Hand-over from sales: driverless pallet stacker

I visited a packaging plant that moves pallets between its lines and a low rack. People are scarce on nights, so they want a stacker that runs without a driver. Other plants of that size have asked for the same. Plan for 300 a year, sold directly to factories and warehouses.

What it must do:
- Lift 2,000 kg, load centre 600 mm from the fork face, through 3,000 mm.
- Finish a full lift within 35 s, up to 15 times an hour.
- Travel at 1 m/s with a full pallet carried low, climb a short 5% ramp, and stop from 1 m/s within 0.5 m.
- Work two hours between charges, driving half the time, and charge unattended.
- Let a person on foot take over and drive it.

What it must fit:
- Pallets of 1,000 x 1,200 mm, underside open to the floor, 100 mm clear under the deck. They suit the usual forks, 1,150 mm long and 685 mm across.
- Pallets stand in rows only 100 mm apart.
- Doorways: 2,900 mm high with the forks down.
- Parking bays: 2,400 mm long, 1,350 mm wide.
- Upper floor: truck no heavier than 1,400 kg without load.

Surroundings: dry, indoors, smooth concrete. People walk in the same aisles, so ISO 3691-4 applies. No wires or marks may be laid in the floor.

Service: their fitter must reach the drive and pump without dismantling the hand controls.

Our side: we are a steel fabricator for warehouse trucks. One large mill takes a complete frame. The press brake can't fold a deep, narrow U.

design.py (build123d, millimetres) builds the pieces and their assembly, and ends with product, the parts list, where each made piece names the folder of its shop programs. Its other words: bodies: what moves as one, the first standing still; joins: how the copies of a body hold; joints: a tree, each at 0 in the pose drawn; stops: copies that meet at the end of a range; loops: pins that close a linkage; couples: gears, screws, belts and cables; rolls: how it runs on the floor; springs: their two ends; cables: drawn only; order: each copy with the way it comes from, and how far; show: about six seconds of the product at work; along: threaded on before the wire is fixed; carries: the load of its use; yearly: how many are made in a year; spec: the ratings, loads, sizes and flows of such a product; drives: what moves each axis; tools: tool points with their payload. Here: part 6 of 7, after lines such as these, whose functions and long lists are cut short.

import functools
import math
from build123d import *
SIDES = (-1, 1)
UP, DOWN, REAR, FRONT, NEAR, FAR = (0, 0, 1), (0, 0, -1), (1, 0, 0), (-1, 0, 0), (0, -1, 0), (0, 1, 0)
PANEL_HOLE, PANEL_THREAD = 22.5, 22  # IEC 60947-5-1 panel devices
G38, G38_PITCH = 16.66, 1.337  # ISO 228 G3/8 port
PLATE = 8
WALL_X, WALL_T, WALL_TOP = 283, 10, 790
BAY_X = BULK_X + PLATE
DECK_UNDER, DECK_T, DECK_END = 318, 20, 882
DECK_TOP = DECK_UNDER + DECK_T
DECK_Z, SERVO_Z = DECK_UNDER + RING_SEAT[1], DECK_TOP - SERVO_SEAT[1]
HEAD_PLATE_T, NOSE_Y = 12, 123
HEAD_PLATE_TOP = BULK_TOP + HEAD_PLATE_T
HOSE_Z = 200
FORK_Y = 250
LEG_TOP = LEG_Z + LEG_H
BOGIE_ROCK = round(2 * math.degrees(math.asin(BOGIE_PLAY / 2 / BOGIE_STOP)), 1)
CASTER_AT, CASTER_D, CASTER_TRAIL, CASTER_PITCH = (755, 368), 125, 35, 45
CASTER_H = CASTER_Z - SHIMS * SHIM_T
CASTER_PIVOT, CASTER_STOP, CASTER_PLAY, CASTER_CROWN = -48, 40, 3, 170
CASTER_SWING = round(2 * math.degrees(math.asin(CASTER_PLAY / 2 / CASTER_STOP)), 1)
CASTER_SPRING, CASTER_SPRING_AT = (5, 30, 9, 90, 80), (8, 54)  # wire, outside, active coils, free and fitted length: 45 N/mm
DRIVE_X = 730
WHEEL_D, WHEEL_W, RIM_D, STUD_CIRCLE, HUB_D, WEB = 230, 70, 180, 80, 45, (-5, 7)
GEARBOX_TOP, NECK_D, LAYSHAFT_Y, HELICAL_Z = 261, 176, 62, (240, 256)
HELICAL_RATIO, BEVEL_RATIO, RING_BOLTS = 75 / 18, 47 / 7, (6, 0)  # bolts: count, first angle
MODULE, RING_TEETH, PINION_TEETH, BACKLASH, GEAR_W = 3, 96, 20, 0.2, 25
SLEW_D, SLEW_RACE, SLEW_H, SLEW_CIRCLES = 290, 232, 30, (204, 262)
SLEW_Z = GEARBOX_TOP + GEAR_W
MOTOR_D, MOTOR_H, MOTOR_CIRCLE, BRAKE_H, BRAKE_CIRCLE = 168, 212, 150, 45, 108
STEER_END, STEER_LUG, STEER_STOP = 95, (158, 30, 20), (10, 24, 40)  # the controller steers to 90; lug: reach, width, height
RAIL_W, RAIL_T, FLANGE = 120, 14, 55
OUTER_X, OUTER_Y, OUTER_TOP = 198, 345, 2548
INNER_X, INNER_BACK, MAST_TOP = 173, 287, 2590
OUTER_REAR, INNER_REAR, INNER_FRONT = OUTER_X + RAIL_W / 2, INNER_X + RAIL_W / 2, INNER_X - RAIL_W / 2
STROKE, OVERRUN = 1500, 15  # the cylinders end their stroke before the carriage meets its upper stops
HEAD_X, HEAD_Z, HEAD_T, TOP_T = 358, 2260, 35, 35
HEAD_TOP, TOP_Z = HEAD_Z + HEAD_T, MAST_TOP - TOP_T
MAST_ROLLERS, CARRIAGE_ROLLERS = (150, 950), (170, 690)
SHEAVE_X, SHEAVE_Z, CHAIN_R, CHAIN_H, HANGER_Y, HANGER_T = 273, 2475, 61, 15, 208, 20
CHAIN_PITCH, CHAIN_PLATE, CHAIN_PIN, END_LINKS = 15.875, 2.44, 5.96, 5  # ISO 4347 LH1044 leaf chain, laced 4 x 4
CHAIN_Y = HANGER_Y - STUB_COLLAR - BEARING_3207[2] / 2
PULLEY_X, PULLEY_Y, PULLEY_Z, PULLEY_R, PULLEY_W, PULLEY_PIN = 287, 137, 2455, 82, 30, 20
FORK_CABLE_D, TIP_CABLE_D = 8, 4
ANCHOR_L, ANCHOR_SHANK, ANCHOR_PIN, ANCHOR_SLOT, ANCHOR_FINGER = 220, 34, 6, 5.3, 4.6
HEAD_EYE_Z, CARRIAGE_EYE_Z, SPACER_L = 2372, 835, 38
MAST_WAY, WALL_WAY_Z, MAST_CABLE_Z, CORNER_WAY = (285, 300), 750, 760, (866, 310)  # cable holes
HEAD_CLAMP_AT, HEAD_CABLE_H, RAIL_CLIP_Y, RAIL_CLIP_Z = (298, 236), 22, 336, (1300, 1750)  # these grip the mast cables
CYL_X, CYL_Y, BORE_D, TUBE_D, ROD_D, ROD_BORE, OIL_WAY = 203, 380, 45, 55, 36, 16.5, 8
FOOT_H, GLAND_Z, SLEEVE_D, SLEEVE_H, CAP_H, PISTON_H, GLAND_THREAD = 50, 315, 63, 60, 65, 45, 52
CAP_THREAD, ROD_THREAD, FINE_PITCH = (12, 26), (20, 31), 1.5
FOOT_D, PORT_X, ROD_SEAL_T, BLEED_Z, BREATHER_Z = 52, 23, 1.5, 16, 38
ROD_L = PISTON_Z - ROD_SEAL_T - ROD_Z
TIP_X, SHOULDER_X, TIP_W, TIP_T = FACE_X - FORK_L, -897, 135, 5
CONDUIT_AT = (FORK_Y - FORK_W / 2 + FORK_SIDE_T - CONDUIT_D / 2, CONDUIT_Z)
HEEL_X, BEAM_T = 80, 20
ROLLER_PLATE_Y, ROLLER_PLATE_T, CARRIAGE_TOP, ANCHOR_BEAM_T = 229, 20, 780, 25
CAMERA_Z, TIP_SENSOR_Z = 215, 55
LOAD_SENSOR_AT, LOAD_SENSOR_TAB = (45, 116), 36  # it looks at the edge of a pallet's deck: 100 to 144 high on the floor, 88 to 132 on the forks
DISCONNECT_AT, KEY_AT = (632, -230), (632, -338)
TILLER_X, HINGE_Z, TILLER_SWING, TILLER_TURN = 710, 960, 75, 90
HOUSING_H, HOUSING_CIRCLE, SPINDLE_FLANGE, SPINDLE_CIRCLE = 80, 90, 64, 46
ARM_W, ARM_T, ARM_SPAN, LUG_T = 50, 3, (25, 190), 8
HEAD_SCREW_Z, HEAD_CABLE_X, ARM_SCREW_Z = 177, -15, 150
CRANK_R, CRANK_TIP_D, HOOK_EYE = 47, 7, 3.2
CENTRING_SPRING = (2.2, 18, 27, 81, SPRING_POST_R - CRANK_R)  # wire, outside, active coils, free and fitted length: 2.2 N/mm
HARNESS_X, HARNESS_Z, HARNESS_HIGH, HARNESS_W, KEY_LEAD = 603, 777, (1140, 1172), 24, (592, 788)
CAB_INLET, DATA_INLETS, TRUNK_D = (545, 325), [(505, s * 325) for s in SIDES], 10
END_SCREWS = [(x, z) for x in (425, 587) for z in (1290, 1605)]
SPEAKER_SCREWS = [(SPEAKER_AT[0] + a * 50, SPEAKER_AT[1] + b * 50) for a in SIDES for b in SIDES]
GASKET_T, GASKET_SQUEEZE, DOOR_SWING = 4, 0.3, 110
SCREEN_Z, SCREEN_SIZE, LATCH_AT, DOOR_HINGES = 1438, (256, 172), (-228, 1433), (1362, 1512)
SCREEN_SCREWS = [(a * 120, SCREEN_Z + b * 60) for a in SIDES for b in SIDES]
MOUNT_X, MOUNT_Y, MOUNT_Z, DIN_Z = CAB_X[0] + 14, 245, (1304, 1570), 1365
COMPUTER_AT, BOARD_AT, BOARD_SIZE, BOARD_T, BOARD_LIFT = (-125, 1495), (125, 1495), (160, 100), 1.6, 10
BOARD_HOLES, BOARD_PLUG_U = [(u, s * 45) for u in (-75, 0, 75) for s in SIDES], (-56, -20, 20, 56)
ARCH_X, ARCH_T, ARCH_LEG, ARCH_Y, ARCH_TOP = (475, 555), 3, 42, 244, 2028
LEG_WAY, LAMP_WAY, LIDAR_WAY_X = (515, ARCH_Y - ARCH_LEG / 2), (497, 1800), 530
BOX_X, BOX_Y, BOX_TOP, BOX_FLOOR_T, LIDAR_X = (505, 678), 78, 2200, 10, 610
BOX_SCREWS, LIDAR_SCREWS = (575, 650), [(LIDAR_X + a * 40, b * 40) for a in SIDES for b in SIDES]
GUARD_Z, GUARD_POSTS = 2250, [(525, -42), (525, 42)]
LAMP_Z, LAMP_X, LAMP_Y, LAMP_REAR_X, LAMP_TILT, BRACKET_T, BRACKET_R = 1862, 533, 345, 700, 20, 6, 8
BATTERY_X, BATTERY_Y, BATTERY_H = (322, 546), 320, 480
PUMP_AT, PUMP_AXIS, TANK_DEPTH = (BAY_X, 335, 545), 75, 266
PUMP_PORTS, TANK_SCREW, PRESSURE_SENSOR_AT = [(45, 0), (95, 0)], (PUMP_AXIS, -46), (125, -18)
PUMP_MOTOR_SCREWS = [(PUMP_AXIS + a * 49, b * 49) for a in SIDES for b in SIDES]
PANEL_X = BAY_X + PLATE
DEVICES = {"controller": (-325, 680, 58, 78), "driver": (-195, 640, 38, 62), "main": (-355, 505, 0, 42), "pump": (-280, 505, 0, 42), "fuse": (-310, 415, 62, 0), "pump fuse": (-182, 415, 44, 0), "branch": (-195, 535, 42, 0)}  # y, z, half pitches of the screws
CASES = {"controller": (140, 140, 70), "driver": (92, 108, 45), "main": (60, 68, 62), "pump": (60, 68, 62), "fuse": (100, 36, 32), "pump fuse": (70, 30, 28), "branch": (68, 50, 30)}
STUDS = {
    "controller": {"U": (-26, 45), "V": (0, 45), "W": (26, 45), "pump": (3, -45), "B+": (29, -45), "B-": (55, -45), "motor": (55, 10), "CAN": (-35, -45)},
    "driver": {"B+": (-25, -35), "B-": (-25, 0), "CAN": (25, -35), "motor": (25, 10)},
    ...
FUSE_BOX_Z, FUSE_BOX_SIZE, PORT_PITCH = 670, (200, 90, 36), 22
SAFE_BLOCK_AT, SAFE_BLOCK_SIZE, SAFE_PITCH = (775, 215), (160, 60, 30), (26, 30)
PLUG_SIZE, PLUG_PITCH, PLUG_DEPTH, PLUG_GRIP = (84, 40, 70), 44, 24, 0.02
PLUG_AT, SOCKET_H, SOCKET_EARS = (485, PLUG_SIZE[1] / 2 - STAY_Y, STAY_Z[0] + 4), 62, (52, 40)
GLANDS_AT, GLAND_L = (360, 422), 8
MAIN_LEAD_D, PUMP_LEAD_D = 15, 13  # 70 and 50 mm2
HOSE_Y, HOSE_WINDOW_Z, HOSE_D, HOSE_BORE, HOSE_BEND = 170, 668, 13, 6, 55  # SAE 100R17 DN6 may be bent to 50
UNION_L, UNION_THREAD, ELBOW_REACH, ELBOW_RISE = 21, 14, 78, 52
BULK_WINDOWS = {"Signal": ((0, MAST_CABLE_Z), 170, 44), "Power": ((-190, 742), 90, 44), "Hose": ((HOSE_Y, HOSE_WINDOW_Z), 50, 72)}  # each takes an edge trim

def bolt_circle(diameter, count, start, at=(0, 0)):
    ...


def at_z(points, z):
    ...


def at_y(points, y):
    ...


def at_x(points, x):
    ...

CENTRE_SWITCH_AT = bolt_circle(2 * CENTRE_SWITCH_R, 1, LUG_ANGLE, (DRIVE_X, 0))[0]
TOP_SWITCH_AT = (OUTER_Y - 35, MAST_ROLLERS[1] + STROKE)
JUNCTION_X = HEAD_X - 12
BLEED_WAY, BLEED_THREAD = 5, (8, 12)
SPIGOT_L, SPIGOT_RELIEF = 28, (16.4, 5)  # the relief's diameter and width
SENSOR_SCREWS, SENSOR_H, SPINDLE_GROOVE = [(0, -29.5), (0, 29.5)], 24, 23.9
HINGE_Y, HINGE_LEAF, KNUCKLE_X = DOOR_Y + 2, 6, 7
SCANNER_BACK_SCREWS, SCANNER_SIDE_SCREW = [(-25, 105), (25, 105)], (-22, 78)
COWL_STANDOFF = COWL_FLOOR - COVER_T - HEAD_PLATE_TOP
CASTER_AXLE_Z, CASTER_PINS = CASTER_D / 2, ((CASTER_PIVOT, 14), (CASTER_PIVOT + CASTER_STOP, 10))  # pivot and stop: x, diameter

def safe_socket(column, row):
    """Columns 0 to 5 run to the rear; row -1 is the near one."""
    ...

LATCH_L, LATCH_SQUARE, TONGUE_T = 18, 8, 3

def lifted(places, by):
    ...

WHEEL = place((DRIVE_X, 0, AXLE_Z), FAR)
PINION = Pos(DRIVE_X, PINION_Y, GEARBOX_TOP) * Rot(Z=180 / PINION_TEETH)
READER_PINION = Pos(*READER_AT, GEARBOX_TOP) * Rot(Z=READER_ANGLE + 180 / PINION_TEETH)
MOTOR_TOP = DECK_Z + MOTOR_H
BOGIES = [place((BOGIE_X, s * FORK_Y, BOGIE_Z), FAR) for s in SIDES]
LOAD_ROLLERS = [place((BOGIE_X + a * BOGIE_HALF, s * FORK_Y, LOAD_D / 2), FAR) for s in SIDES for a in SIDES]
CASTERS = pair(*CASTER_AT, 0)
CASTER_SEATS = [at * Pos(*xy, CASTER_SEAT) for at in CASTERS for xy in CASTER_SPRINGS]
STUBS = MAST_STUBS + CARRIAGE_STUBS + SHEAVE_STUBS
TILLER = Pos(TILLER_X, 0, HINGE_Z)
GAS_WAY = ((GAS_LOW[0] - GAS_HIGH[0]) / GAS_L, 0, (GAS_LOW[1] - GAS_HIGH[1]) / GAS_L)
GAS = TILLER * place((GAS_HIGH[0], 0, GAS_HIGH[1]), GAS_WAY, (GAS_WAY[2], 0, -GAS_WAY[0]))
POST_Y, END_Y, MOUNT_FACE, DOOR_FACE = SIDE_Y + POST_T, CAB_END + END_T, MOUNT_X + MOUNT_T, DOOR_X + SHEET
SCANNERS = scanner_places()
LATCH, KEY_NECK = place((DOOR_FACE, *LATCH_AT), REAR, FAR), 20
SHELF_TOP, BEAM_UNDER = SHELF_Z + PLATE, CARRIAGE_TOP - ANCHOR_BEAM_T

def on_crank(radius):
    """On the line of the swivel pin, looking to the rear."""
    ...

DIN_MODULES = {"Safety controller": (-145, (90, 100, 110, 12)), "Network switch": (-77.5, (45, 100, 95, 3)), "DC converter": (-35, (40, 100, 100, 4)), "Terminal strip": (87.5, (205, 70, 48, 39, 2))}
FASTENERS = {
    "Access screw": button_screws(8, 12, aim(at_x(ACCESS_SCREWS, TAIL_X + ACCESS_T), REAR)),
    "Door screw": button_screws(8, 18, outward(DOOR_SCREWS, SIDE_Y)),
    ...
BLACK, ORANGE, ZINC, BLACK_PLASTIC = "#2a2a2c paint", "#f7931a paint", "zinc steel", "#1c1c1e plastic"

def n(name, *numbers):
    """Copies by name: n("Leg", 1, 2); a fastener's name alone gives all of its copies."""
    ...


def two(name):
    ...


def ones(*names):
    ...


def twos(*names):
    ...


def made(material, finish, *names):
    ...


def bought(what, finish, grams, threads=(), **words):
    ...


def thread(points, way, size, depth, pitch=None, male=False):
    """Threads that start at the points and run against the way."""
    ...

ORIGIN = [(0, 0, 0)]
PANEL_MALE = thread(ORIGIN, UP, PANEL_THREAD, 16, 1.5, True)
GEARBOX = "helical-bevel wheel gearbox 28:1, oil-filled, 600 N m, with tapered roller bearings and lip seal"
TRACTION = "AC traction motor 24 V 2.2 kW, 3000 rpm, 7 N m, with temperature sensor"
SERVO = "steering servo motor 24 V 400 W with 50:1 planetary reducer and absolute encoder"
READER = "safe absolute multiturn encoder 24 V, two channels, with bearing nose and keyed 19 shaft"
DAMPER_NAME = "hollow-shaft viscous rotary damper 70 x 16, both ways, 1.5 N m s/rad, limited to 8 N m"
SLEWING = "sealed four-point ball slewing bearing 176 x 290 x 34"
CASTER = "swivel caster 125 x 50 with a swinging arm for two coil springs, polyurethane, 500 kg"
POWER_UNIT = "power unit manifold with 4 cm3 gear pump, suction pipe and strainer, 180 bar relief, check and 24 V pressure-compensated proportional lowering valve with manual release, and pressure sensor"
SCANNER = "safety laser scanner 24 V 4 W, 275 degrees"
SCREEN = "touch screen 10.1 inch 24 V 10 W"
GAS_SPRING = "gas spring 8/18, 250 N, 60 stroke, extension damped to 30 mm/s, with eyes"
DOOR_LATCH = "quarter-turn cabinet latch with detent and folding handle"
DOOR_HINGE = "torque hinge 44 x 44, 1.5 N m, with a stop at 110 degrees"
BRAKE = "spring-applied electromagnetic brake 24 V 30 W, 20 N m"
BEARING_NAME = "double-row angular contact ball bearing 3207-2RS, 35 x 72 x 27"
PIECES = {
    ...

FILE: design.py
    **made("acetal (POM)", BLACK_PLASTIC, "Thrust pad", "Cable pulley", "Cylinder guide", "Hinge cap", "Slide strip"),
    **made("TPU", "#d9d6d0 plastic", "Load tyre"),
    **made("PP", "#f7931a plastic", "Hood"),
    **made("ABS", BLACK_PLASTIC, "Lid", "Cowl"),
    **made("foam", "black rubber", "Door gasket"),
    **made("FR4", "green", "Relay board"),
    **{name: {"bought": what, "finish": "blackened steel"} for name, (what, *_) in FASTENERS.items()},
    "Wheel nut": bought(FASTENERS["Wheel nut"][0], ZINC, 22, thread(ORIGIN, DOWN, 12, 12)),
    "Cowl standoff": bought(FASTENERS["Cowl standoff"][0], ZINC, 15, thread(ORIGIN, UP, 6, 10, male=True) + thread([(0, 0, COWL_STANDOFF)], UP, 6, 12)),
    **{name: bought(FASTENERS[name][0], "blackened steel", grams) for name, grams in (("Cover sleeve", 0.5), ("Guide sleeve", 8), ("Cap sleeve", 4), ("Battery sleeve", 2))},
    **{f"{name} grommet": bought(FASTENERS[f"{name} grommet"][0], "black rubber", 2, material="rubber EPDM") for name in ("Plate", "Wall", "Cabinet", "Lead", "Lidar")},
    **{f"{name} edge trim": bought(f"rubber edge trim for 8 mm plate, cut for a window of {w} x {h}", "black rubber", 10, material="rubber EPDM") for name, (_, w, h) in BULK_WINDOWS.items()},
    "Cable clamp": bought("cable clamp 8 mm on a stand-off", BLACK_PLASTIC, 10, material="PA6"),
    "Cable clip": bought("rubber-lined cable clip for two cables", "blackened steel", 8),
    "Bleed screw": bought(FASTENERS["Bleed screw"][0], ZINC, 8, thread(ORIGIN, UP, 8, BLEED_THREAD[1] - 2, male=True)),
    "Breather": bought(FASTENERS["Breather"][0], "bronze", 2, thread(ORIGIN, UP, 5, 5, male=True)),
    "Rod seal": bought(FASTENERS["Rod seal"][0], ZINC, 3),
    "Pad shim": bought(FASTENERS["Pad shim"][0], "steel", 2.5),
    "Panel nut": bought(FASTENERS["Panel nut"][0], ZINC, 12, thread(ORIGIN, DOWN, PANEL_THREAD, 6, 1.5)),
    "Small sensor nut": bought(FASTENERS["Small sensor nut"][0], ZINC, 4, thread(ORIGIN, DOWN, 12, 4, 1)),
    "Fork sensor nut": bought(FASTENERS["Fork sensor nut"][0], ZINC, 8, thread(ORIGIN, DOWN, 18, 4, 1)),
    "Safety edge": bought("pressure-sensitive safety edge 24 V, mitred on its aluminium carrier, with 8k2 end resistor", BLACK_PLASTIC, 2400),
    "Earthing strap": bought("antistatic earthing strap", "black rubber", 20, material="rubber"),
    "Bogie spring pin": bought("ISO8752 5x55 spring pin", "blackened steel", 5),
    "Bogie bush": bought("PTFE-lined steel bush 20 x 23 x 8, maintenance-free", "steel", 6),
    "Axle spring pin": bought("ISO8752 4x40 spring pin", "blackened steel", 3),
    "Load bearing inner": {"bought": "BEARING 6204"},
    "Load bearing outer": {"bought": "BEARING 6204"},
    "Tiller bearing inner": {"bought": "BEARING 6005"},
    "Tiller bearing outer": {"bought": "BEARING 6005"},
    "Mast bearing inner": bought(BEARING_NAME, "steel", 160),
    "Mast bearing outer": bought(BEARING_NAME, "steel", 280),
    "Axle shim": bought("DIN988 20x28x2 support washer", "steel", 5),
    "Bogie shim": bought("DIN988 20x28x1.5 shim", "steel", 4),
    "Caster top": bought(CASTER, ZINC, 1100),
    "Caster fork": bought(CASTER, ZINC, 1300),
    "Caster arm": bought(CASTER, ZINC, 600),
    "Caster wheel": bought(CASTER, "#b5651d plastic", 1600),
    "Gearbox": bought(GEARBOX, "dark grey paint", 19000, thread(at_z(bolt_circle(SLEW_CIRCLES[0], *RING_BOLTS), GEARBOX_TOP), UP, 10, 18) + thread(at_z(bolt_circle(MOTOR_CIRCLE, 4, 45), DECK_Z), UP, 8, 18), material="cast iron"),
    "Gearbox input": bought(GEARBOX, "steel", 600),
    "Gearbox layshaft": bought(GEARBOX, "steel", 1200),
    "Gearbox output": bought(GEARBOX, "steel", 2400, thread(at_z(bolt_circle(STUD_CIRCLE, 5, 0), WEB[1]), UP, 12, 30, male=True)),
    "Drive tyre": bought("press-on polyurethane tyre 230 x 70 - 180 on a steel band", "#b5651d plastic", 2600),
    "Slewing ring inner": bought(SLEWING, "steel", 3600),
    "Slewing ring outer": bought(SLEWING, "steel", 5600, thread(at_z(bolt_circle(SLEW_CIRCLES[1], 8, 22.5), 4), DOWN, 10, SLEW_H)),
    "Traction stator": bought(TRACTION, "aluminium", 13000, thread(at_z(bolt_circle(BRAKE_CIRCLE, 3, 60), MOTOR_H), UP, 6, 14)),
    "Traction rotor": bought(TRACTION, "steel", 6000),
    "Parking brake": bought(BRAKE, ZINC, 2500, thread(at_z(SENSOR_SCREWS, BRAKE_H), UP, 4, 10)),
    "Brake disc": bought(BRAKE, "steel", 300),
    "Traction encoder": bought("hollow-shaft safety encoder 24 V, 1024 lines, two outputs", BLACK_PLASTIC, 150),
    "Steering servo": bought(SERVO, BLACK, 4200),
    "Steering shaft": bought(SERVO, "steel", 300, thread([(0, 0, 0.5)], DOWN, 6, 16)),
    "Steering encoder": bought(READER, "aluminium", 600),
    "Encoder shaft": bought(READER, "steel", 300, thread([(0, 0, 0.5)], DOWN, 6, 16)),
    "Shaft key": bought("DIN6885 6x6x22 parallel key", "steel", 6),
    "Pinion washer": bought("shaft end washer 6.6 x 26 x 3", ZINC, 12),
    "Centre switch": bought("inductive proximity switch M12x1, 24 V", "chrome", 45, thread(ORIGIN, DOWN, 12, 100, 1, True)),
    "Top switch": bought("inductive proximity switch M12x1, 24 V, short", "chrome", 25, thread(ORIGIN, DOWN, 12, 40, 1, True)),
    "Mast switch": bought("fail-safe inductive switch M12x1, 24 V, two test-pulsed outputs, on at 0.5 to 4 mm, with angled plug", "chrome", 30, thread(ORIGIN, DOWN, 12, 40, 1, True)),
    "Fork sensor": bought("photoelectric sensor M18x1, 24 V, with background suppression", BLACK_PLASTIC, 50, thread(ORIGIN, DOWN, 18, 56, 1, True)),
    "Depth camera": bought("depth camera 0.2 to 5 m, 24 V 5 W, Ethernet", BLACK_PLASTIC, 250),
    "Height encoder": bought("draw-wire encoder 5 m, CAN, 24 V", BLACK_PLASTIC, 900),
    "Cable junction": bought("M12 connector block for two hybrid cables, with an X-coded Ethernet outlet", BLACK_PLASTIC, 70),
    "Cable tensioner": bought("spring cable tensioner with split clamp for two cables, 40 N, 40 travel", ZINC, 220),
    "Stub circlip": bought("DIN471 35x1.5 retaining clip", "blackened steel", 5, flexible=True, material="spring steel"),
    "Spindle circlip": bought("DIN471 25x1.2 retaining clip", "blackened steel", 2, flexible=True, material="spring steel"),
    "Anchor pin": bought("hardened anchor pin 6 x 29 for LH1044 leaf chain, headed and grooved", "blackened steel", 7),
    "Anchor clip": {"bought": "DIN6799 5"},
    "Chain end": bought("ISO 4347 leaf chain LH1044, cut to length: its last five links", "blackened steel", 135),
    "Drag ring": bought("greased felt ring 52 x 60 x 4", "grey felt", 1, material="felt"),
    "Ear pin": bought("ISO8748 8x20 heavy coiled spring pin", "blackened steel", 5),
    "Piston seal": bought("polyurethane U-cup piston seal 45 x 35 x 7, 400 bar", "#2a5db0 plastic", 5, material="TPU"),
    "Guide band": bought("split guide ring 45 x 42 x 9.7, bronze-filled PTFE", "#6b4a2b plastic", 5, flexible=True, material="PTFE"),
    "Rod wiper": bought("metal-cased wiper seal 36 x 44 x 6", "black rubber", 5, material="rubber NBR"),
    "Hose fitting": bought("hose union G3/8, DN6, 330 bar", ZINC, 80, thread(ORIGIN, UP, G38, 12, G38_PITCH, True)),
    "Burst valve": bought("union G3/8 to M14x1.5, DN6, 330 bar, with a hose-burst valve that shuts at 12 l/min", ZINC, 70,
                          thread(ORIGIN, UP, G38, 12, G38_PITCH, True) + thread([(0, 0, UNION_L)], UP, UNION_THREAD, 12, FINE_PITCH, True)),
    "Hose elbow": bought("90 degree hose end DN6 with swivel nut M14x1.5, 330 bar", ZINC, 90, thread([(0, 0, UNION_L - 10)], DOWN, UNION_THREAD, 10, FINE_PITCH)),
    "Battery": bought("LiFePO4 battery 24 V 200 Ah in a steel case, with BMS protection for 400 A (600 peak), thermistor, and a charge port behind its own 125 A fuse and contactor", "dark grey paint", 90000),
    "Battery socket": bought("keyed battery socket DIN 43589, 320 A, for 70 mm2, with two pilot contacts", BLACK_PLASTIC, 450),
    "Battery plug": bought("keyed battery plug DIN 43589, 320 A, for 70 mm2, with two pilot contacts and a catch", BLACK_PLASTIC, 450),
    "Charge plug": bought("keyed charging plug 24 V 160 A, for 25 mm2, with a catch", BLACK_PLASTIC, 250),
    "Charging contacts": bought("charging contact block, two poles, 24 V 100 A", "copper", 450),
    "Valve block": bought(POWER_UNIT, "aluminium", 5500, thread([(0, s * 41, 0) for s in SIDES], FRONT, 10, 20) + thread(at_y(PUMP_PORTS, -60), NEAR, G38, 14, G38_PITCH)
                          + thread(at_z(PUMP_MOTOR_SCREWS, 35), UP, 6, 12) + [t for s in SIDES for t in thread(at_y([TANK_SCREW], s * 48), (0, s, 0), 6, 12)]),
    "Oil tank": bought("oil tank 7.5 l for a compact power unit, filled, with breather", "white plastic", 6500, material="HDPE"),
    "Pump motor": bought("DC pump motor 24 V 3 kW, 2500 rpm, S3 15%", BLACK, 10500),
    "Traction controller": bought("combined motor controller 24 V, AC traction 250 A and DC pump 270 A, CAN, with precharge and safe torque off", BLACK_PLASTIC, 2600),
    "Steering driver": bought("servo driver 24 V 50 A, CAN", BLACK_PLASTIC, 700),
    "Contactor": bought("DC contactor 24 V 400 A, coil 12 W, with mirror contact", BLACK_PLASTIC, 800),
    "Fuse box": bought("fuse and CAN input-output box 24 V, 25 M12 sockets, three of them L-coded for 16 A, with 15 A and 5 A fuses", BLACK_PLASTIC, 800),
    "Safe block": bought("safe input-output block 24 V 5 W, CANopen Safety, 12 M12 sockets of up to 12 pins, with two safe encoder inputs", "yellow plastic", 550),
    "Main fuse": bought("ANL fuse 325 A 32 V in its holder", BLACK_PLASTIC, 180),
    "Pump fuse": bought("MEGA fuse 200 A 32 V in its holder", BLACK_PLASTIC, 90),
    "Branch fuses": bought("two-way MIDI fuse holder 32 V with a 50 A and a 15 A fuse", BLACK_PLASTIC, 90),
    "Disconnect switch": bought("emergency battery disconnect switch 24 V 400 A", BLACK_PLASTIC, 450, thread([(0, 0, 10)], UP, PANEL_THREAD, 10 + HEAD_PLATE_T, 1.5, True) + thread([(0, 0, 52)], UP, 8, 12, male=True)),
    "Disconnect knob": bought("mushroom knob 58, M8", BLACK_PLASTIC, 40, thread([(0, 0, 40)], DOWN, 8, 14)),
    "Truck key switch": bought("key switch 24 V 20 A, with key", BLACK_PLASTIC, 80, thread(ORIGIN, UP, PANEL_THREAD, KEY_NECK, 1.5, True)),
    "Mode key switch": bought("key selector switch 22 mm, 24 V", "chrome", 70, PANEL_MALE),
    "Stop button": bought("emergency stop switch 22 mm, two channels, 24 V 6 A", "#e8301e plastic", 70, PANEL_MALE),
    "White button": bought("lit push button switch 22 mm, white, 24 V", "#dcdfe6 plastic", 40, PANEL_MALE),
    "Green button": bought("lit push button switch 22 mm, green, 24 V", "#6fe01a plastic", 40, PANEL_MALE),
    "Tiller sensor": bought("two-channel hollow-shaft angle sensor 24 V", BLACK_PLASTIC, 120),
    "Damper case": bought(DAMPER_NAME, ZINC, 200),
    "Damper rotor": bought(DAMPER_NAME, "steel", 70),
    "Arm bush": bought("flanged bronze bush 20 x 23 x 9.4", "bronze", 12, material="sintered bronze"),
    "Spring spacer": bought("spacer sleeve 8.2 x 12 x 18", ZINC, 8),
    "Gas spring tube": bought(GAS_SPRING, BLACK, 110),
    "Gas spring rod": bought(GAS_SPRING, "blackened steel", 50),
    "Tiller head": bought("tiller head 24 V, CAN, with butterfly throttles, lift, lower and horn buttons, and hard-wired two-channel belly and tilt switches", BLACK_PLASTIC, 1700, [t for s in SIDES for t in thread([(0, s * (ARM_W / 2 - ARM_T - 0.2), HEAD_SCREW_Z)], (0, s, 0), 6, 10)]),
    "Speaker": bought("voice alarm speaker 24 V 10 W", "#45464a plastic", 350),
    "Door hinge": bought(DOOR_HINGE, BLACK, 40),
    "Door leaf": bought(DOOR_HINGE, BLACK, 25),
    "Door latch": bought(DOOR_LATCH, "chrome", 30, thread(ORIGIN, UP, PANEL_THREAD, LATCH_L, 1.5, True)),
    "Latch handle": bought(DOOR_LATCH, "chrome", 70, thread([(0, 0, 0.15 - LATCH_L - TONGUE_T)], DOWN, 6, 10)),
    "Latch tongue": bought("cranked cam tongue for a quarter-turn latch", ZINC, 25),
    "Screen case": bought(SCREEN, "#55565a plastic", 1000, thread([(0, y, z - SCREEN_Z) for y, z in SCREEN_SCREWS], FRONT, 4, 7)),
    "Screen glass": bought(SCREEN, "#dcdcdf plastic", 120),
    "Computer": bought("fanless vehicle computer 24 V 40 W, with CAN and wireless module", "aluminium", 1400),
    "DIN rail": bought("DIN rail 35 x 7.5, 460 long", ZINC, 150),
    "Safety controller": bought("safety controller 24 V 6 W, CANopen Safety, with speed monitor, for DIN rail", "yellow plastic", 450),
    "Network switch": bought("Ethernet switch 24 V 4 W, 8 ports, for DIN rail", "dark grey plastic", 300),
    "DC converter": bought("isolated DC converter 24 V to 24 V 240 W, with 15 A fuse, for DIN rail", "aluminium", 600),
    "Terminal strip": bought("39 double-deck terminal blocks 2.5 mm2, 78 ways, with bridges, for DIN rail", "grey plastic", 450),
    "Rail end clip": bought("screw-tightened end clip for DIN rail 35", "grey plastic", 10),
    "Antenna": bought("wireless rod antenna 2.4 and 5 GHz on a base plate", BLACK_PLASTIC, 120, PANEL_MALE),
    "Beacon": bought("LED beacon lamp 24 V 5 W, red", "#e01212 plastic", 300, PANEL_MALE),
    "Lidar": bought("navigation lidar sensor 24 V 15 W, 360 degrees, Ethernet", BLACK_PLASTIC, 2000, thread([(x - LIDAR_X, y, 0) for x, y in LIDAR_SCREWS], DOWN, 6, 12)),
    "Guard post": bought("threaded spacer M5 x 50", "blackened steel", 22, thread(ORIGIN, DOWN, 5, GUARD_Z - BOX_TOP)),
    "Spot lamp": bought("LED warning spot lamp 24 V 10 W, oval", BLACK, 650, thread(ORIGIN, DOWN, 8, 14)),
    "Scanner": bought(SCANNER, BLACK_PLASTIC, 600, thread(at_x(SCANNER_BACK_SCREWS, -32), FRONT, 5, 10) + [t for s in SIDES for t in thread(at_y([SCANNER_SIDE_SCREW, (SCANNER_SIDE_SCREW[0], 125)], s * 40), (0, s, 0), 4, 8)]),
    "Scanner window": bought(SCANNER, "#e01212 plastic", 70),
}

# Threads between made pieces, and fine ones
PLANNED = {
    "Deck": thread(at_z([CENTRE_SWITCH_AT], DECK_TOP), UP, 12, DECK_T, 1),
    "Mast tie": thread([(WALL_X, 0, 0)], REAR, 12, WALL_X - OUTER_REAR, 1),
    "Tip plate": thread([(0, 0, TIP_SENSOR_Z)], FRONT, 18, PLATE, 1),
    "Low beam": thread(at_x([LOAD_SENSOR_AT], HEEL_X), REAR, 18, BEAM_T, 1),
    "Chain anchor": thread([(0, 0, -ANCHOR_SHANK)], UP, 16, ANCHOR_L - ANCHOR_SHANK, male=True),
    "Far outer rail": thread([(RAIL_W / 2, TOP_SWITCH_AT[0] - OUTER_Y, TOP_SWITCH_AT[1] - LEG_TOP)], REAR, 12, RAIL_T, 1),
    "Rod foot": thread([(0, 0, FOOT_H + 5)], DOWN, 20, SPIGOT_L - 5, male=True),
    "Piston": thread([(0, 0, -5)], UP, 20, SPIGOT_L - 5, male=True),
    "Cylinder rod": thread(ORIGIN, DOWN, *ROD_THREAD) + thread([(0, 0, ROD_L)], UP, *ROD_THREAD),
    "Gland": thread([(0, 0, 3)], DOWN, GLAND_THREAD, 22, FINE_PITCH, True),
    "Gland sleeve": thread(ORIGIN, DOWN, GLAND_THREAD, 26, FINE_PITCH),
}
for name, threads in PLANNED.items():
    PIECES[name]["threads"] = threads

FLANKS = list(zip((1, 2), SIDES))
OUTER_RAILS, INNER_RAILS = ones("Near outer rail", "Far outer rail"), ones("Near inner rail", "Far inner rail")
SIDE_PLATES, SEATS, GUSSETS, ENDS = ones("Side plate", "Far side plate"), ones("Near seat", "Far seat"), ones("Near gusset", "Far gusset"), ones("Near end", "Far end")
OUTER_FORK_SIDES, INNER_FORK_SIDES = ones("Outer fork side", "Far outer fork side"), ones("Inner fork side", "Far inner fork side")


def pinion_parts(k):
    return [*n("Steering pinion", k), *n("Shaft key", k + 2), *n("Pinion washer", k), *n("Pinion screw", k)]


def stub_parts(*numbers):
    return [copy for name in ("Stub", "Mast bearing inner", "Stub circlip") for copy in n(name, *numbers)] + [f"{name}-{k}" for name in ("Thrust pad", "Pad shim") for k in numbers if k <= 8]


BODIES = {
    "chassis": n("Front wall"),
    "drive unit": ones("Gearbox", "Ring gear", "Slewing ring inner", "Ring screw", "Traction stator", "Motor screw", "Parking brake", "Brake screw", "Traction encoder", "Encoder screw"),
    "drive wheel": ones("Gearbox output", "Wheel rim", "Drive tyre", "Wheel nut"),
    "layshaft": n("Gearbox layshaft"),
    "traction rotor": ones("Traction rotor", "Gearbox input", "Brake disc") + two("Shaft key"),
    "steering pinion": n("Steering shaft") + pinion_parts(1),
    "encoder pinion": n("Encoder shaft") + pinion_parts(2),
    "inner mast": INNER_RAILS + ones("Top tie", "Cylinder screw", "Pulley screw", "Stop screw", "Bleed screw", "Breather") + n("Stop block", 1, 2, 3, 4) + stub_parts(1, 2, 3, 4, 9, 10)
    + twos("Inner tie", "Sheave hanger", "Pulley hanger", "Cable keeper", "Pulley pin", "Cylinder tube", "Cylinder cap", "Gland sleeve", "Gland", "Rod wiper"),

    "carriage": ones("Low beam", "High beam", "Anchor beam", "Depth camera", "Camera screw", "Fork sensor nut", "Wire screw", "Tensioner screw") + n("Fork sensor", 1, 2, 3) + stub_parts(5, 6, 7, 8)
    + OUTER_FORK_SIDES + INNER_FORK_SIDES + twos("Fork top", "Fork conduit", "Fork tip", "Tip plate", "Shank cover", "Roller plate", "Cable tensioner") + n("Plate grommet", 7, 8)
    + [copy for name in ("Chain anchor", "Chain end", "Anchor pin", "Anchor clip", "Anchor nut", "Anchor locknut", "Anchor top nut") for copy in n(name, 3, 4)],
    **{f"mast roller {k}": n("Mast roller", k) + n("Mast bearing outer", k) for k in range(1, 9)},
    **{f"sheave {k}": n("Chain sheave", k) + n("Mast bearing outer", 8 + k) for k in (1, 2)},
    **{f"pulley {k}": n("Cable pulley", k) for k in (1, 2)},
    **{f"bogie {k}": [copy for name in ("Bogie link", "Bogie bush", "Bogie shim", "Load axle") for copy in n(name, 2 * k - 1, 2 * k)]
       + [copy for name in ("Load bearing inner", "Axle shim", "Axle spring pin") for copy in n(name, *range(4 * k - 3, 4 * k + 1))] for k in (1, 2)},
    **{f"load roller {k}": n("Load hub", k) + n("Load tyre", k) + n("Load bearing outer", 2 * k - 1, 2 * k) for k in range(1, 5)},
    **{f"caster fork {k}": n("Caster fork", k) + n("Caster spring", 2 * k - 1, 2 * k) for k in (1, 2)},
    **{f"caster arm {k}": n("Caster arm", k) for k in (1, 2)},
    **{f"caster wheel {k}": n("Caster wheel", k) for k in (1, 2)},
    "clevis": ones("Tiller spindle", "Spindle circlip", "Clevis base", "Clevis front", "Clevis back", "Clevis screw", "Ear pin", "Hinge pin", "Cap sleeve", "Cap screw", "Swivel pin", "Drag ring", "Damper rotor")
    + twos("Tiller bearing inner", "Clevis cheek", "Spring ear", "Hinge cap"),
    "tiller": ones("Tiller arm", "Tiller head", "Head screw", "Arm screw", "Spring screw", "Spring nut") + twos("Arm lug", "Arm bush", "Spring spacer"),
    "gas tube": n("Gas spring tube"),
    "gas rod": n("Gas spring rod"),
    "door": ones("Cabinet door", "Door gasket", "Door clinch nut", "Leaf screw", "Screen case", "Screen glass", "Screen screw", "Door latch") + two("Door leaf") + n("Panel nut", 13),
    "latch": ones("Latch handle", "Latch tongue", "Tongue screw"),
}


def joined(how, first, *others):
    return [[first, other, how] for other in others]


def in_pairs(how, firsts, seconds):
    return [[a, b, how] for a, b in zip(firsts, seconds)]


EDGE_TRIMS = [f"{name} edge trim-1" for name in BULK_WINDOWS]
STUB_PLATES = [INNER_RAILS[0]] * 2 + [INNER_RAILS[1]] * 2 + n("Roller plate", 1, 1, 2, 2) + two("Sheave hanger")
# Plate is MAG fillet-welded in jigs, the fork sides after preheating; cabinet, arch and lidar box are TIG-welded and ground.
JOINS = [
    *joined("weld", "Front wall-1", *SIDE_PLATES, *SEATS, *two("Leg"), *ones("Battery floor", "Encoder shelf")),
    *joined("weld", "Bulkhead-1", *SIDE_PLATES, *twos("Leg", "Deck gusset", "Caster plate", "Tiller gusset"), *ones("Battery floor", "Deck", "Head plate", "Steering stop")),
    *joined("weld", "Tail plate-1", *twos("Deck gusset", "Caster plate", "Corner wall"), "Bumper plate-1"),
    *joined("weld", "Deck-1", *two("Deck gusset")),
    *[j for plate in ones("Front wall", "Bulkhead") for j in joined("weld", plate, *twos("Side stay", "Leg web"))],
    *joined("weld", "Wall beam-1", "Front wall-1", *SIDE_PLATES, *two("Side stay")),
    *joined("weld", "Battery floor-1", *SIDE_PLATES, *two("Leg web")),
    *in_pairs("weld", two("Side stay"), SIDE_PLATES),
    *in_pairs("weld", two("Leg web"), two("Leg")),
    *joined("weld", "Head plate-1", *twos("Tiller gusset", "Swivel stop", "Cowl lug"), "Spring post-1"),
    *joined("weld", "Bumper plate-1", *twos("Corner wall", "Scanner kerb"), "Bumper rib-1"),
    *[j for others in (two("Corner wall"), two("Corner strip"), two("Deck gusset"), SIDE_PLATES) for j in in_pairs("weld", two("Caster plate"), others)],
    *in_pairs("weld", two("Battery door"), two("Door tab")),
    *[j for rail in OUTER_RAILS for j in joined("weld", rail, *two("Mast tie"), "Head tie-1")],
    *[j for others in (GUSSETS, two("Rail lug")) for j in in_pairs("weld", others, OUTER_RAILS)],
    *joined("weld", "Head tie-1", *GUSSETS),
    *[j for rail in INNER_RAILS for j in joined("weld", rail, *two("Inner tie"), "Top tie-1")],
    *joined("weld", "Top tie-1", *twos("Sheave hanger", "Pulley hanger")),
    *in_pairs("weld", two("Pulley hanger"), two("Cable keeper")),
    *in_pairs("weld", n("Stub", *range(1, 11)), STUB_PLATES),
    *in_pairs("press", n("Stub", *range(1, 11)), n("Mast bearing inner", *range(1, 11))),
    *in_pairs("press", n("Mast roller", *range(1, 9)) + two("Chain sheave"), n("Mast bearing outer", *range(1, 11))),
    *in_pairs("press", n("Stub", *range(1, 9)), n("Thrust pad", *range(1, 9))),
    *[j for other in ("Cylinder cap", "Gland sleeve") for j in in_pairs("weld", two("Cylinder tube"), two(other))],
    *in_pairs("press", two("Gland"), two("Rod wiper")),
    *[j for beam in ones("Low beam", "High beam") for j in joined("weld", beam, *OUTER_FORK_SIDES, *INNER_FORK_SIDES, *two("Roller plate"))],
    *joined("weld", "Anchor beam-1", *two("Roller plate")),
    *[j for sides in (OUTER_FORK_SIDES, INNER_FORK_SIDES) for other in ("Fork top", "Shank cover", "Fork tip") for j in in_pairs("weld", sides, two(other))],
    *[j for other in ("Fork top", "Tip plate") for j in in_pairs("weld", two("Fork tip"), two(other))],
    *in_pairs("weld", two("Fork conduit"), INNER_FORK_SIDES),
    *in_pairs("overmould", n("Load tyre", 1, 2, 3, 4), n("Load hub", 1, 2, 3, 4)),
    *in_pairs("press", n("Load hub", 1, 1, 2, 2, 3, 3, 4, 4), n("Load bearing outer", *range(1, 9))),
    *in_pairs("press", n("Load axle", 1, 1, 2, 2, 3, 3, 4, 4), n("Load bearing inner", *range(1, 9))),
    *in_pairs("press", n("Load axle", 1, 1, 2, 2, 3, 3, 4, 4), n("Axle spring pin", *range(1, 9))),
    *in_pairs("press", n("Bogie link", 1, 2, 1, 2, 3, 4, 3, 4), n("Axle spring pin", *range(1, 9))),
    *[j for other in ("Leg", "Bogie pin") for j in in_pairs("press", two("Bogie spring pin"), two(other))],
    *in_pairs("press", n("Bogie link", 1, 2, 3, 4), n("Bogie bush", 1, 2, 3, 4)),
    *joined("press", "Wheel rim-1", "Drive tyre-1"),
    *joined("press", "Tiller housing-1", *two("Tiller bearing outer")),
    *joined("press", "Tiller spindle-1", *two("Tiller bearing inner"), "Swivel pin-1"),
    *joined("weld", "Clevis base-1", *twos("Clevis cheek", "Spring ear"), *ones("Clevis front", "Clevis back")),
    *[j for plate in ones("Clevis front", "Clevis back") for j in joined("weld", plate, *two("Clevis cheek"))],
    *joined("press", "Ear pin-1", *two("Spring ear")),
    *joined("weld", "Tiller arm-1", *two("Arm lug")),
    *in_pairs("press", two("Arm lug"), two("Arm bush")),
    *in_pairs("weld", two("Post"), two("Post duct")),
    *in_pairs("weld", n("Cabinet foot", 1, 1, 2, 2), n("Foot gusset", 1, 2, 3, 4)),
    *joined("weld", "Cabinet shell-1", "Cabinet back-1", *ENDS),
    *in_pairs("weld", two("End panel"), two("Stop pocket")),
    *joined("press", "Cabinet shell-1", *ones("Shell clinch nut", "Hinge clinch nut")),
    *joined("press", "Cabinet back-1", *n("Plate standoff")),
    *joined("press", "Cabinet door-1", *n("Door clinch nut")),
    *joined("glue", "Cabinet door-1", "Door gasket-1"),
    *joined("press", "Mounting plate-1", *n("Board standoff")),
    *in_pairs("press", [end for end in ENDS for _ in END_SCREWS], n("End clinch nut")),
    *in_pairs("press", [end for end in two("End panel") for _ in SPEAKER_SCREWS], n("Speaker clinch nut")),
    *in_pairs("press", twos("Corner wall", "Caster plate") + n("Head tie", 1, 1) + n("Anchor beam", 1, 1) + n("Front wall") + n("Cabinet shell", 1, 1), n("Plate grommet")),
    *in_pairs("press", n("Front wall", 1, 1) + n("Battery floor"), n("Wall grommet")),
    *joined("press", "Bulkhead-1", *EDGE_TRIMS),
    *in_pairs("press", ones("Battery socket", "Battery"), ones("Battery plug", "Charge plug")),
    *joined("press", "Cabinet shell-1", *two("Cabinet grommet")),
    *joined("press", "Lidar floor-1", "Lidar grommet-1"),
    *in_pairs("press", n("Outer wrap", 1, 1) + ones("Inner wrap", "Tiller gusset"), n("Lead grommet")),
    *in_pairs("press", n("Outer wrap", 1, 1, 1, 1) + n("Arch plate", 2, 2), n("Arch clinch nut")),
    *joined("clamp", "DIN rail-1", *two("Rail end clip")),
    *[j for plate in two("Arch plate") for j in joined("weld", plate, *ones("Outer wrap", "Inner wrap", "Arch base"))],
    *joined("weld", "Outer wrap-1", *ones("Arch base", "Lidar floor")),
    *joined("weld", "Lidar box-1", "Lidar lid-1", "Lidar side-1"),
    *joined("weld", "Lidar side-1", "Lidar lid-1"),
]


def joint(name, kind, on, moves, at, axis, **words):
    return {"name": name, "type": kind, "on": on, "moves": moves, "at": list(at), "axis": list(axis), **words}


def wheel(name, on, at):
    return joint(name, "hinge", on, name, at.position, FAR)


JOINTS = [
    joint("steering", "hinge", "chassis", "drive unit", (DRIVE_X, 0, SLEW_Z + SLEW_H / 2), UP, range=[-STEER_END, STEER_END]),
    joint("traction", "hinge", "drive unit", "drive wheel", WHEEL.position, FAR),
    joint("layshaft", "hinge", "drive unit", "layshaft", (DRIVE_X, LAYSHAFT_Y, HELICAL_Z[0] - 30), UP),
    joint("traction rotor", "hinge", "drive unit", "traction rotor", (DRIVE_X, 0, DECK_Z + MOTOR_H / 2), UP),
    joint("steering pinion", "hinge", "chassis", "steering pinion", PINION.position, UP),
    joint("encoder pinion", "hinge", "chassis", "encoder pinion", READER_PINION.position, UP),
    joint("lift", "slide", "chassis", "inner mast", (OUTER_X, 0, sum(MAST_ROLLERS) / 2), UP, range=[0, STROKE]),
    joint("carriage", "slide", "inner mast", "carriage", (INNER_X, 0, sum(CARRIAGE_ROLLERS) / 2), UP, range=[0, STROKE + OVERRUN]),
    *[wheel(f"mast roller {k + 1}", "inner mast" if k < 4 else "carriage", at) for k, at in enumerate(lifted(STUBS[:8], 17))],
    *[wheel(f"sheave {k}", "inner mast", Pos(SHEAVE_X, s * CHAIN_Y, SHEAVE_Z)) for k, s in FLANKS],
    *[wheel(f"pulley {k}", "inner mast", Pos(PULLEY_X, s * PULLEY_Y, PULLEY_Z)) for k, s in FLANKS],
    *[{**wheel(f"bogie {k + 1}", "chassis", at), "range": [-BOGIE_ROCK, BOGIE_ROCK], "holds_by": "load"} for k, at in enumerate(BOGIES)],
    *[wheel(f"load roller {k + 1}", f"bogie {k // 2 + 1}", at) for k, at in enumerate(LOAD_ROLLERS)],
    *[joint(f"caster fork {k + 1}", "hinge", "chassis", f"caster fork {k + 1}", (at * Pos(Z=CASTER_H - 25)).position, UP) for k, at in enumerate(CASTERS)],
    *[{**wheel(f"caster arm {k + 1}", f"caster fork {k + 1}", at * Pos(CASTER_PIVOT, 0, CASTER_AXLE_Z)), "range": [-CASTER_SWING, CASTER_SWING], "holds_by": "load"} for k, at in enumerate(CASTERS)],
    *[wheel(f"caster wheel {k + 1}", f"caster arm {k + 1}", at * Pos(CASTER_TRAIL, 0, CASTER_AXLE_Z)) for k, at in enumerate(CASTERS)],
    joint("tiller swivel", "hinge", "chassis", "clevis", (TILLER_X, 0, HEAD_PLATE_TOP - HOUSING_H / 2), UP, range=[-TILLER_TURN, TILLER_TURN], after={"tiller": 55}, holds_by="hand"),
    joint("tiller", "hinge", "clevis", "tiller", TILLER.position, FAR, range=[0, TILLER_SWING], holds_by="hand"),
    joint("gas tube", "hinge", "tiller", "gas tube", GAS.position, FAR),
    joint("gas rod", "slide", "gas tube", "gas rod", (GAS * Pos(Z=100)).position, GAS_WAY, range=[-58, 2]),
    joint("door", "hinge", "chassis", "door", (DOOR_FACE + KNUCKLE_X, HINGE_Y, sum(DOOR_HINGES) / 2), UP, range=[0, DOOR_SWING], after={"latch": 90, "tiller": TILLER_SWING}, holds_by=["Door leaf-1", "Door hinge-1"]),
    joint("latch", "hinge", "door", "latch", LATCH.position, REAR, range=[0, 90], holds_by=["Latch handle-1", "Door latch-1"]),
]

COUPLES = [
    *[{"follows": f"{name} pinion", "drive": "steering", "ratio": -RING_TEETH / PINION_TEETH, "between": [f"Steering pinion-{k}", "Ring gear-1"]} for k, name in ((1, "steering"), (2, "encoder"))],
    {"follows": "layshaft", "drive": "traction", "ratio": BEVEL_RATIO, "between": ["Gearbox layshaft-1", "Gearbox output-1"], "unit": True},
    {"follows": "traction rotor", "drive": "layshaft", "ratio": -HELICAL_RATIO, "between": ["Gearbox input-1", "Gearbox layshaft-1"], "unit": True},
    {"follows": "carriage", "drive": "lift", "ratio": 1, "cable": True},  # two leaf chains, reeved over the sheaves, double the cylinders' stroke
    *[{"follows": f"mast roller {k + 1}", "drive": "lift", "between": [f"Mast roller-{k + 1}", OUTER_RAILS[k // 2]], "friction": True} for k in range(4)],
]

STOPS = [
    *[{"joint": "steering", "at": s * STEER_END, "between": ["Gearbox-1", "Steering stop-1"]} for s in SIDES],
    *[{"joint": f"caster arm {k}", "at": s * CASTER_SWING, "between": [f"Caster arm-{k}", f"Caster fork-{k}"]} for k in (1, 2) for s in SIDES],
    {"joint": "lift", "at": 0, "between": [INNER_RAILS[0], "Leg-1"]},
    {"joint": "lift", "at": STROKE, "between": ["Gland-1", "Piston-1"]},
    {"joint": "carriage", "at": 0, "between": ["High beam-1", "Stop block-1"]},
    {"joint": "carriage", "at": STROKE + OVERRUN, "between": ["High beam-1", "Stop block-3"]},
    *[{"joint": f"bogie {k}", "at": s * BOGIE_ROCK, "between": [f"Bogie link-{2 * k - 1}", f"Bogie stop pin-{k}"]} for k in (1, 2) for s in SIDES],
    {"joint": "tiller", "at": 0, "between": ["Tiller arm-1", "Clevis front-1"]},
    {"joint": "tiller", "at": TILLER_SWING, "between": ["Arm lug-1", "Clevis front-1"]},
    *[{"joint": "tiller swivel", "at": s * TILLER_TURN, "between": ["Swivel pin-1", f"Swivel stop-{k}"]} for k, s in FLANKS],
    {"joint": "door", "at": DOOR_SWING, "between": ["Door leaf-1", "Door hinge-1"]},
]


def spring(copy, at, length, first, last):
    return {"copy": copy, "from": [first, list(at.position)], "to": [last, list((at * Pos(Z=length)).position)]}


SPRINGS = [
    *[spring(f"Caster spring-{k + 1}", at, CASTER_SPRING[4], f"caster arm {k // 2 + 1}", f"caster fork {k // 2 + 1}") for k, at in enumerate(CASTER_SEATS)],
    spring("Centring spring-1", on_crank(CRANK_R), CENTRING_SPRING[4], "clevis", "chassis"),
]


def over_wheel(x, y, z, radius):
    """Up the front of a wheel on the inner mast, over it and down its back."""
    return [["inner mast", [x - radius * math.cos(a), y, z + radius * math.sin(a)], [math.sin(a), 0, math.cos(a)]] for a in (k * math.pi / 4 for k in range(5))]


def on(body, *points):
    return [(*point, body) for point in points]


def way_through(d, corners, radius=None):
    """Points and headings along corners (x, y, z) or (x, y, z, body), each rounded to the radius, or to 3.3 diameters. A corner on None is a free loop."""
    points, bodies = [Vector(*c[:3]) for c in corners], [(*c, "chassis")[3] for c in corners]
    legs = [b - a for a, b in zip(points, points[1:])]
    marks = [(bodies[0], points[0], legs[0])]
    for body, corner, before, after in zip(bodies[1:], points[1:], legs, legs[1:]):
        reach = (radius or 3.3 * d) * math.tan(math.radians(before.get_angle(after) / 2))
        marks += [(body, corner - before.normalized() * reach, before), (body, corner + after.normalized() * reach, after)][: 2 if reach > 0.1 else 1]
    marks.append((bodies[-1], points[-1], legs[-1]))
    return [[body, [round(v, 1) for v in at], [round(v, 3) for v in leg.normalized()]] for body, at, leg in marks if body]


def cable(d, *corners, finish="black rubber", radius=None):
    return {"d": d, "finish": finish, "through": way_through(d, corners, radius)}


def live(*corners, d=MAIN_LEAD_D):
    return cable(d, *corners, finish="red rubber")


def stud(device, name):
    """Where a cable's lug lies on a terminal of the controller plate."""
    return PANEL_X + CASES[device][2] + 10, DEVICES[device][0] + STUDS[device][name][0], DEVICES[device][1] + STUDS[device][name][1]


def plug_lead(k):
    """From a gland of the battery in a bow to its plug; plus is 1, minus -1, and the BMS's pair 0."""
    (x, y, z), (gland_x, gland_z), shift = PLUG_AT, GLANDS_AT, k * PLUG_PITCH / 2
    return [(gland_x, -BATTERY_Y - GLAND_L, gland_z - shift), (gland_x, y, gland_z - shift), (x + shift, y, gland_z - shift), (x + shift, y, z - PLUG_SIZE[2])]


def from_socket(k, z):
    """Out of the battery's socket, up to this height."""
    return [(PLUG_AT[0] + k * PLUG_PITCH / 2, PLUG_AT[1], height) for height in (PLUG_AT[2] + SOCKET_H, z)]


def to_the_window(k):
    """From the socket over the battery to the bulkhead's power window."""
    return [*from_socket(k, POWER_Z), (PLUG_AT[0] + k * PLUG_PITCH / 2, POWER_Y - k * PLUG_PITCH / 2, POWER_Z)]


def safe_block(column, row, z):
    """From this height down into a socket of the safe block."""
    return at_z([safe_socket(column, row)], z) + at_z([safe_socket(column, row)], DECK_TOP + SAFE_BLOCK_SIZE[2] + 8)


def above_box(port):
    """From the battery bay through the bulkhead into an upper socket of the fuse box."""
    return [(BAY_X - 45, port * PORT_PITCH, MAST_CABLE_Z), (BAY_X + 20, port * PORT_PITCH, MAST_CABLE_Z), (BAY_X + 20, port * PORT_PITCH, FUSE_BOX_Z + 53)]


def below_box(port, z):
    return [(BAY_X + 20, port * PORT_PITCH, z), (BAY_X + 20, port * PORT_PITCH, FUSE_BOX_Z - 53)]


def box_face(port):
    return [(BAY_X + 75, port * PORT_PITCH, FUSE_BOX_Z), (BAY_X + 44, port * PORT_PITCH, FUSE_BOX_Z)]


def terminal(number, row=1):
    """Into the first of a cable's own blocks on the terminal strip, in the upper or lower row."""
    y, (width, height, depth, poles, _) = DIN_MODULES["Terminal strip"]
    at = (y + (number - 0.5 - poles / 2) * width / poles, DIN_Z + row * (height / 2 - 7))
    return [(MOUNT_FACE + depth + 45, *at), (MOUNT_FACE + depth * 0.7, *at)]


def module(name, y=0, row=1):
    """Out of a terminal of a module on the DIN rail."""
    middle, (_, height, depth, _) = DIN_MODULES[name]
    return [(MOUNT_FACE + depth * 0.7 + reach, middle + y, DIN_Z + row * (height / 2 - 7)) for reach in (0, 55)]


def out_of(at, depth, lead=22):
    """Straight out of the back of a device at this place."""
    return [tuple((at * Pos(Z=-z)).position) for z in (depth, depth + lead)]


def chain(s):
    """The run between the links that are drawn at its ends."""
    front, rear, y, drawn = SHEAVE_X - CHAIN_R, SHEAVE_X + CHAIN_R, s * CHAIN_Y, END_LINKS * CHAIN_PITCH
    return {"d": CHAIN_H, "finish": "blackened steel", "through": [["carriage", [front, y, CARRIAGE_EYE_Z + drawn], UP], *over_wheel(SHEAVE_X, y, SHEAVE_Z, CHAIN_R), ["chassis", [rear, y, HEAD_EYE_Z + drawn], DOWN]]}


def fork_cable(y, *corners, d=FORK_CABLE_D):
    """From a sensor on the carriage, with a slack bow under its tensioner, over a pulley to the connector block on the head tie."""
    x, radius = PULLEY_X - PULLEY_R, PULLEY_R - (FORK_CABLE_D - d) / 2
    rise = way_through(d, on("carriage", *corners, (x, y, 330), (x - 70, y, 460), (x, y, 590), (x, y, CARRIAGE_TOP + 20)))
    return {"d": d, "finish": "black rubber", "through": rise + over_wheel(PULLEY_X, y, PULLEY_Z, radius) + [["chassis", [PULLEY_X + radius, y, HEAD_TOP + 36], DOWN]]}


def tip_cable(s):
    """Through the conduit in the fork's inner side, and up behind the low beam."""
    y, z = s * CONDUIT_AT[0], CONDUIT_AT[1]
    tip = [(TIP_X + 69, s * FORK_Y, TIP_SENSOR_Z), (-1040, s * FORK_Y, TIP_SENSOR_Z)]
    return fork_cable(s * (PULLEY_Y + 5), *tip, (SHOULDER_X - 12, y, z), (HEEL_X + 20, y, z), (HEEL_X + 20, y, 200), d=TIP_CABLE_D)


def down_the_mast(s, shift, port=None):
    """Through the head tie, down the back of a rail and through the front wall; with a port, on to the fuse box."""
    x, y = MAST_WAY[0], s * (MAST_WAY[1] + shift)
    rail, wall = OUTER_REAR + 5, s * (CYL_Y + shift)
    way = [(x, y, HEAD_Z - 15), (rail, y + s * 15, HEAD_Z - 90), (rail, y + s * 15, 950), (rail, wall, 850), (rail, wall, WALL_WAY_Z), (345 + 3 * shift, wall, WALL_WAY_Z)]
    return way if port is None else [*way, (345 + 3 * shift, port * PORT_PITCH, MAST_CABLE_Z), *above_box(port)[1:]]


def mast_cable(s):
    x, z = MAST_WAY[0], HEAD_TOP + HEAD_CABLE_H
    return cable(FORK_CABLE_D, (JUNCTION_X - 8, s * PULLEY_Y, z), (x, s * PULLEY_Y, z), (x, s * (MAST_WAY[1] - 4), z), *down_the_mast(s, -4, s))


def trunk(s, number):
    """From the fuse box out through the side plate, up the post's duct and into the cabinet."""
    duct, x, y = s * (POST_Y + 10), HARNESS_X, s * CAB_INLET[1]
    low = [(BAY_X - 50, s * 66, MAST_CABLE_Z + 2), (BAY_X - 45, s * 280, HARNESS_Z), (x - 56, duct - s * 56, HARNESS_Z), (x, duct, HARNESS_Z)]
    high = [(x, duct, HARNESS_HIGH[0]), (x, duct - s * 55, HARNESS_HIGH[0] + 55), (CAB_INLET[0], y, 1205), (CAB_INLET[0], y, 1300)]
    return cable(TRUNK_D, (BAY_X + 20, s * 66, FUSE_BOX_Z + 53), (BAY_X + 20, s * 66, MAST_CABLE_Z + 2), *low, *high, (595, terminal(number)[0][1] + s * 10, 1300), *terminal(number, -1))


def beside_the_trunk(s):
    """From the battery bay up a post's duct and into the cabinet."""
    duct, x, z, inlet = s * (POST_Y + 10), HARNESS_X + 8.5, HARNESS_Z + 5.5, DATA_INLETS[s > 0]
    rise = [(x, duct, z), (x, duct, HARNESS_HIGH[0]), (x, duct - s * 55, HARNESS_HIGH[0] + 55)]
    return [(x - 100, duct - s * 70, z - 14), (x - 56, duct - s * 56, z), *rise, (590, s * 345, 1180), (*inlet, 1180), (*inlet, 1325)]


def camera_link():
    """Ethernet, from the near connector block down the mast and up the post into the network switch."""
    head = HEAD_TOP + 32
    over_tie = [(JUNCTION_X - 8, -PULLEY_Y, head), (MAST_WAY[0] - 14, -PULLEY_Y, head), (MAST_WAY[0] - 14, -260, head), (MAST_WAY[0], -MAST_WAY[1] - 6, head + 8)]
    return cable(6, *over_tie, *down_the_mast(-1, 6), *beside_the_trunk(-1), (568, -280, 1348), (568, -115, 1348), *module("Network switch", -12, -1)[::-1])


def safety_link():
    """The safety bus, from the safe block through the signal window and up the far post into the safety controller."""
    y, z = 55, MAST_CABLE_Z + 13
    bay = [*safe_block(1, 1, 450)[::-1], (720, 135, 470), (720, 135, 690), (680, 80, 700), (635, y, 715), (635, y, z), (495, y, z), (495, 300, z - 8)]
    return cable(6, *bay, *beside_the_trunk(1), (600, 270, 1345), (600, -156, 1345), *module("Safety controller", -11, -1)[::-1])


def from_the_corner(s, shift, *end):
    """Up through a caster plate, and on over the deck."""
    return [(CORNER_WAY[0], s * (CORNER_WAY[1] + shift), end[0][2]), *end]


def scanner_cable(k, *end):
    s = SIDES[k - 1]
    plug, wall = (tuple((SCANNERS[k - 1] * Pos(x, 0, 80)).position) for x in (-32, -100))
    return cable(7, plug, wall, (CORNER_WAY[0], s * (CORNER_WAY[1] - 4), wall[2] + 10), *from_the_corner(s, -4, *end))


def down_the_arch(s, shift, number):
    """Inside a leg of the arch, into the cabinet."""
    x, y = LEG_WAY[0] + shift, s * LEG_WAY[1]
    return [(x, y, 1760), (x, y, 1605), *terminal(number)]


def over_the_arch(s, shift):
    x, z = LEG_WAY[0] + shift, ARCH_TOP - ARCH_LEG / 2
    return [(LIDAR_WAY_X, 0, z + s * 4), (x, s * 160, z), (x, s * LEG_WAY[1], 1866)]


def side_lamp_cable(s, number):
    x, z = LAMP_WAY
    return cable(5, (LAMP_X - 20, s * LAMP_Y, LAMP_Z + 12), (x - 8, s * LAMP_Y, LAMP_Z + 12), (x - 8, s * 300, z), (x, s * 256, z), (x, s * LEG_WAY[1], z), *down_the_arch(s, -6, number))


def hose(s, port):
    (x, _, z), lane, high = PUMP_AT, CYL_X + PORT_X + ELBOW_REACH, HOSE_WINDOW_Z - s * 12
    corners = [(lane, s * CYL_Y, HOSE_Z + ELBOW_RISE), (lane, s * CYL_Y, high), (lane, HOSE_Y, high), (x + port, HOSE_Y, high), (x + port, HOSE_Y, z)]
    return cable(HOSE_D, *corners, (x + port, PUMP_AT[1] - 96, z), radius=HOSE_BEND)


def phase(name, k):
    x, y, z = stud("controller", name)
    lane, lug = 750 - 12 * k, (DRIVE_X + 96, 24 * k)
    loop = [(lane, -60, z - 25), (lane + 10, 60 + 24 * k, z - 45, None), *on("drive unit", (*lug, MOTOR_TOP + 85), (*lug, MOTOR_TOP + 14))]
    return cable(10, (x, y, z), (lane - 25, y, z), (lane, -200, z - 20), *loop, finish="orange rubber")


def motor_lead(x, z, lift, *end):
    """From the brake or the encoder, in a loop over the steering axis."""
    rise = on("drive unit", (x, 0, z), (x - 21, 0, z), (x - 21, 0, 615 + lift), (DRIVE_X - 10, 0, 630 + lift))
    return cable(6, *rise, (DRIVE_X + 25, -40, 640 + lift, None), (DRIVE_X - 25, -130, 650 + lift), *end)


def tiller_point(x, z):
    return TILLER_X + x, 0, HINGE_Z + z


DISCONNECT_STUDS = [(DISCONNECT_AT[0], DISCONNECT_AT[1] - s * 15, HEAD_PLATE_TOP - 67) for s in SIDES]
KEY_TERMINALS, (POWER_Y, POWER_Z), ENCODER_PLUG_Z = (*KEY_AT, HEAD_PLATE_TOP - 40), BULK_WINDOWS["Power"][0], SHELF_TOP + 48
PUMP_STUDS = [(PUMP_AT[0] + PUMP_AXIS + s * 25, PUMP_AT[1], PUMP_AT[2] + 247) for s in SIDES]
COMPUTER_TOP = [(MOUNT_FACE + 30, COMPUTER_AT[0] + y, COMPUTER_AT[1] + 60) for y in (-54, -30, 30, 54)]
BOARD_PLUGS = [(MOUNT_X + BOARD_LIFT + 8, BOARD_AT[0] + u, BOARD_AT[1] - BOARD_SIZE[1] / 2 + 6) for u in BOARD_PLUG_U]
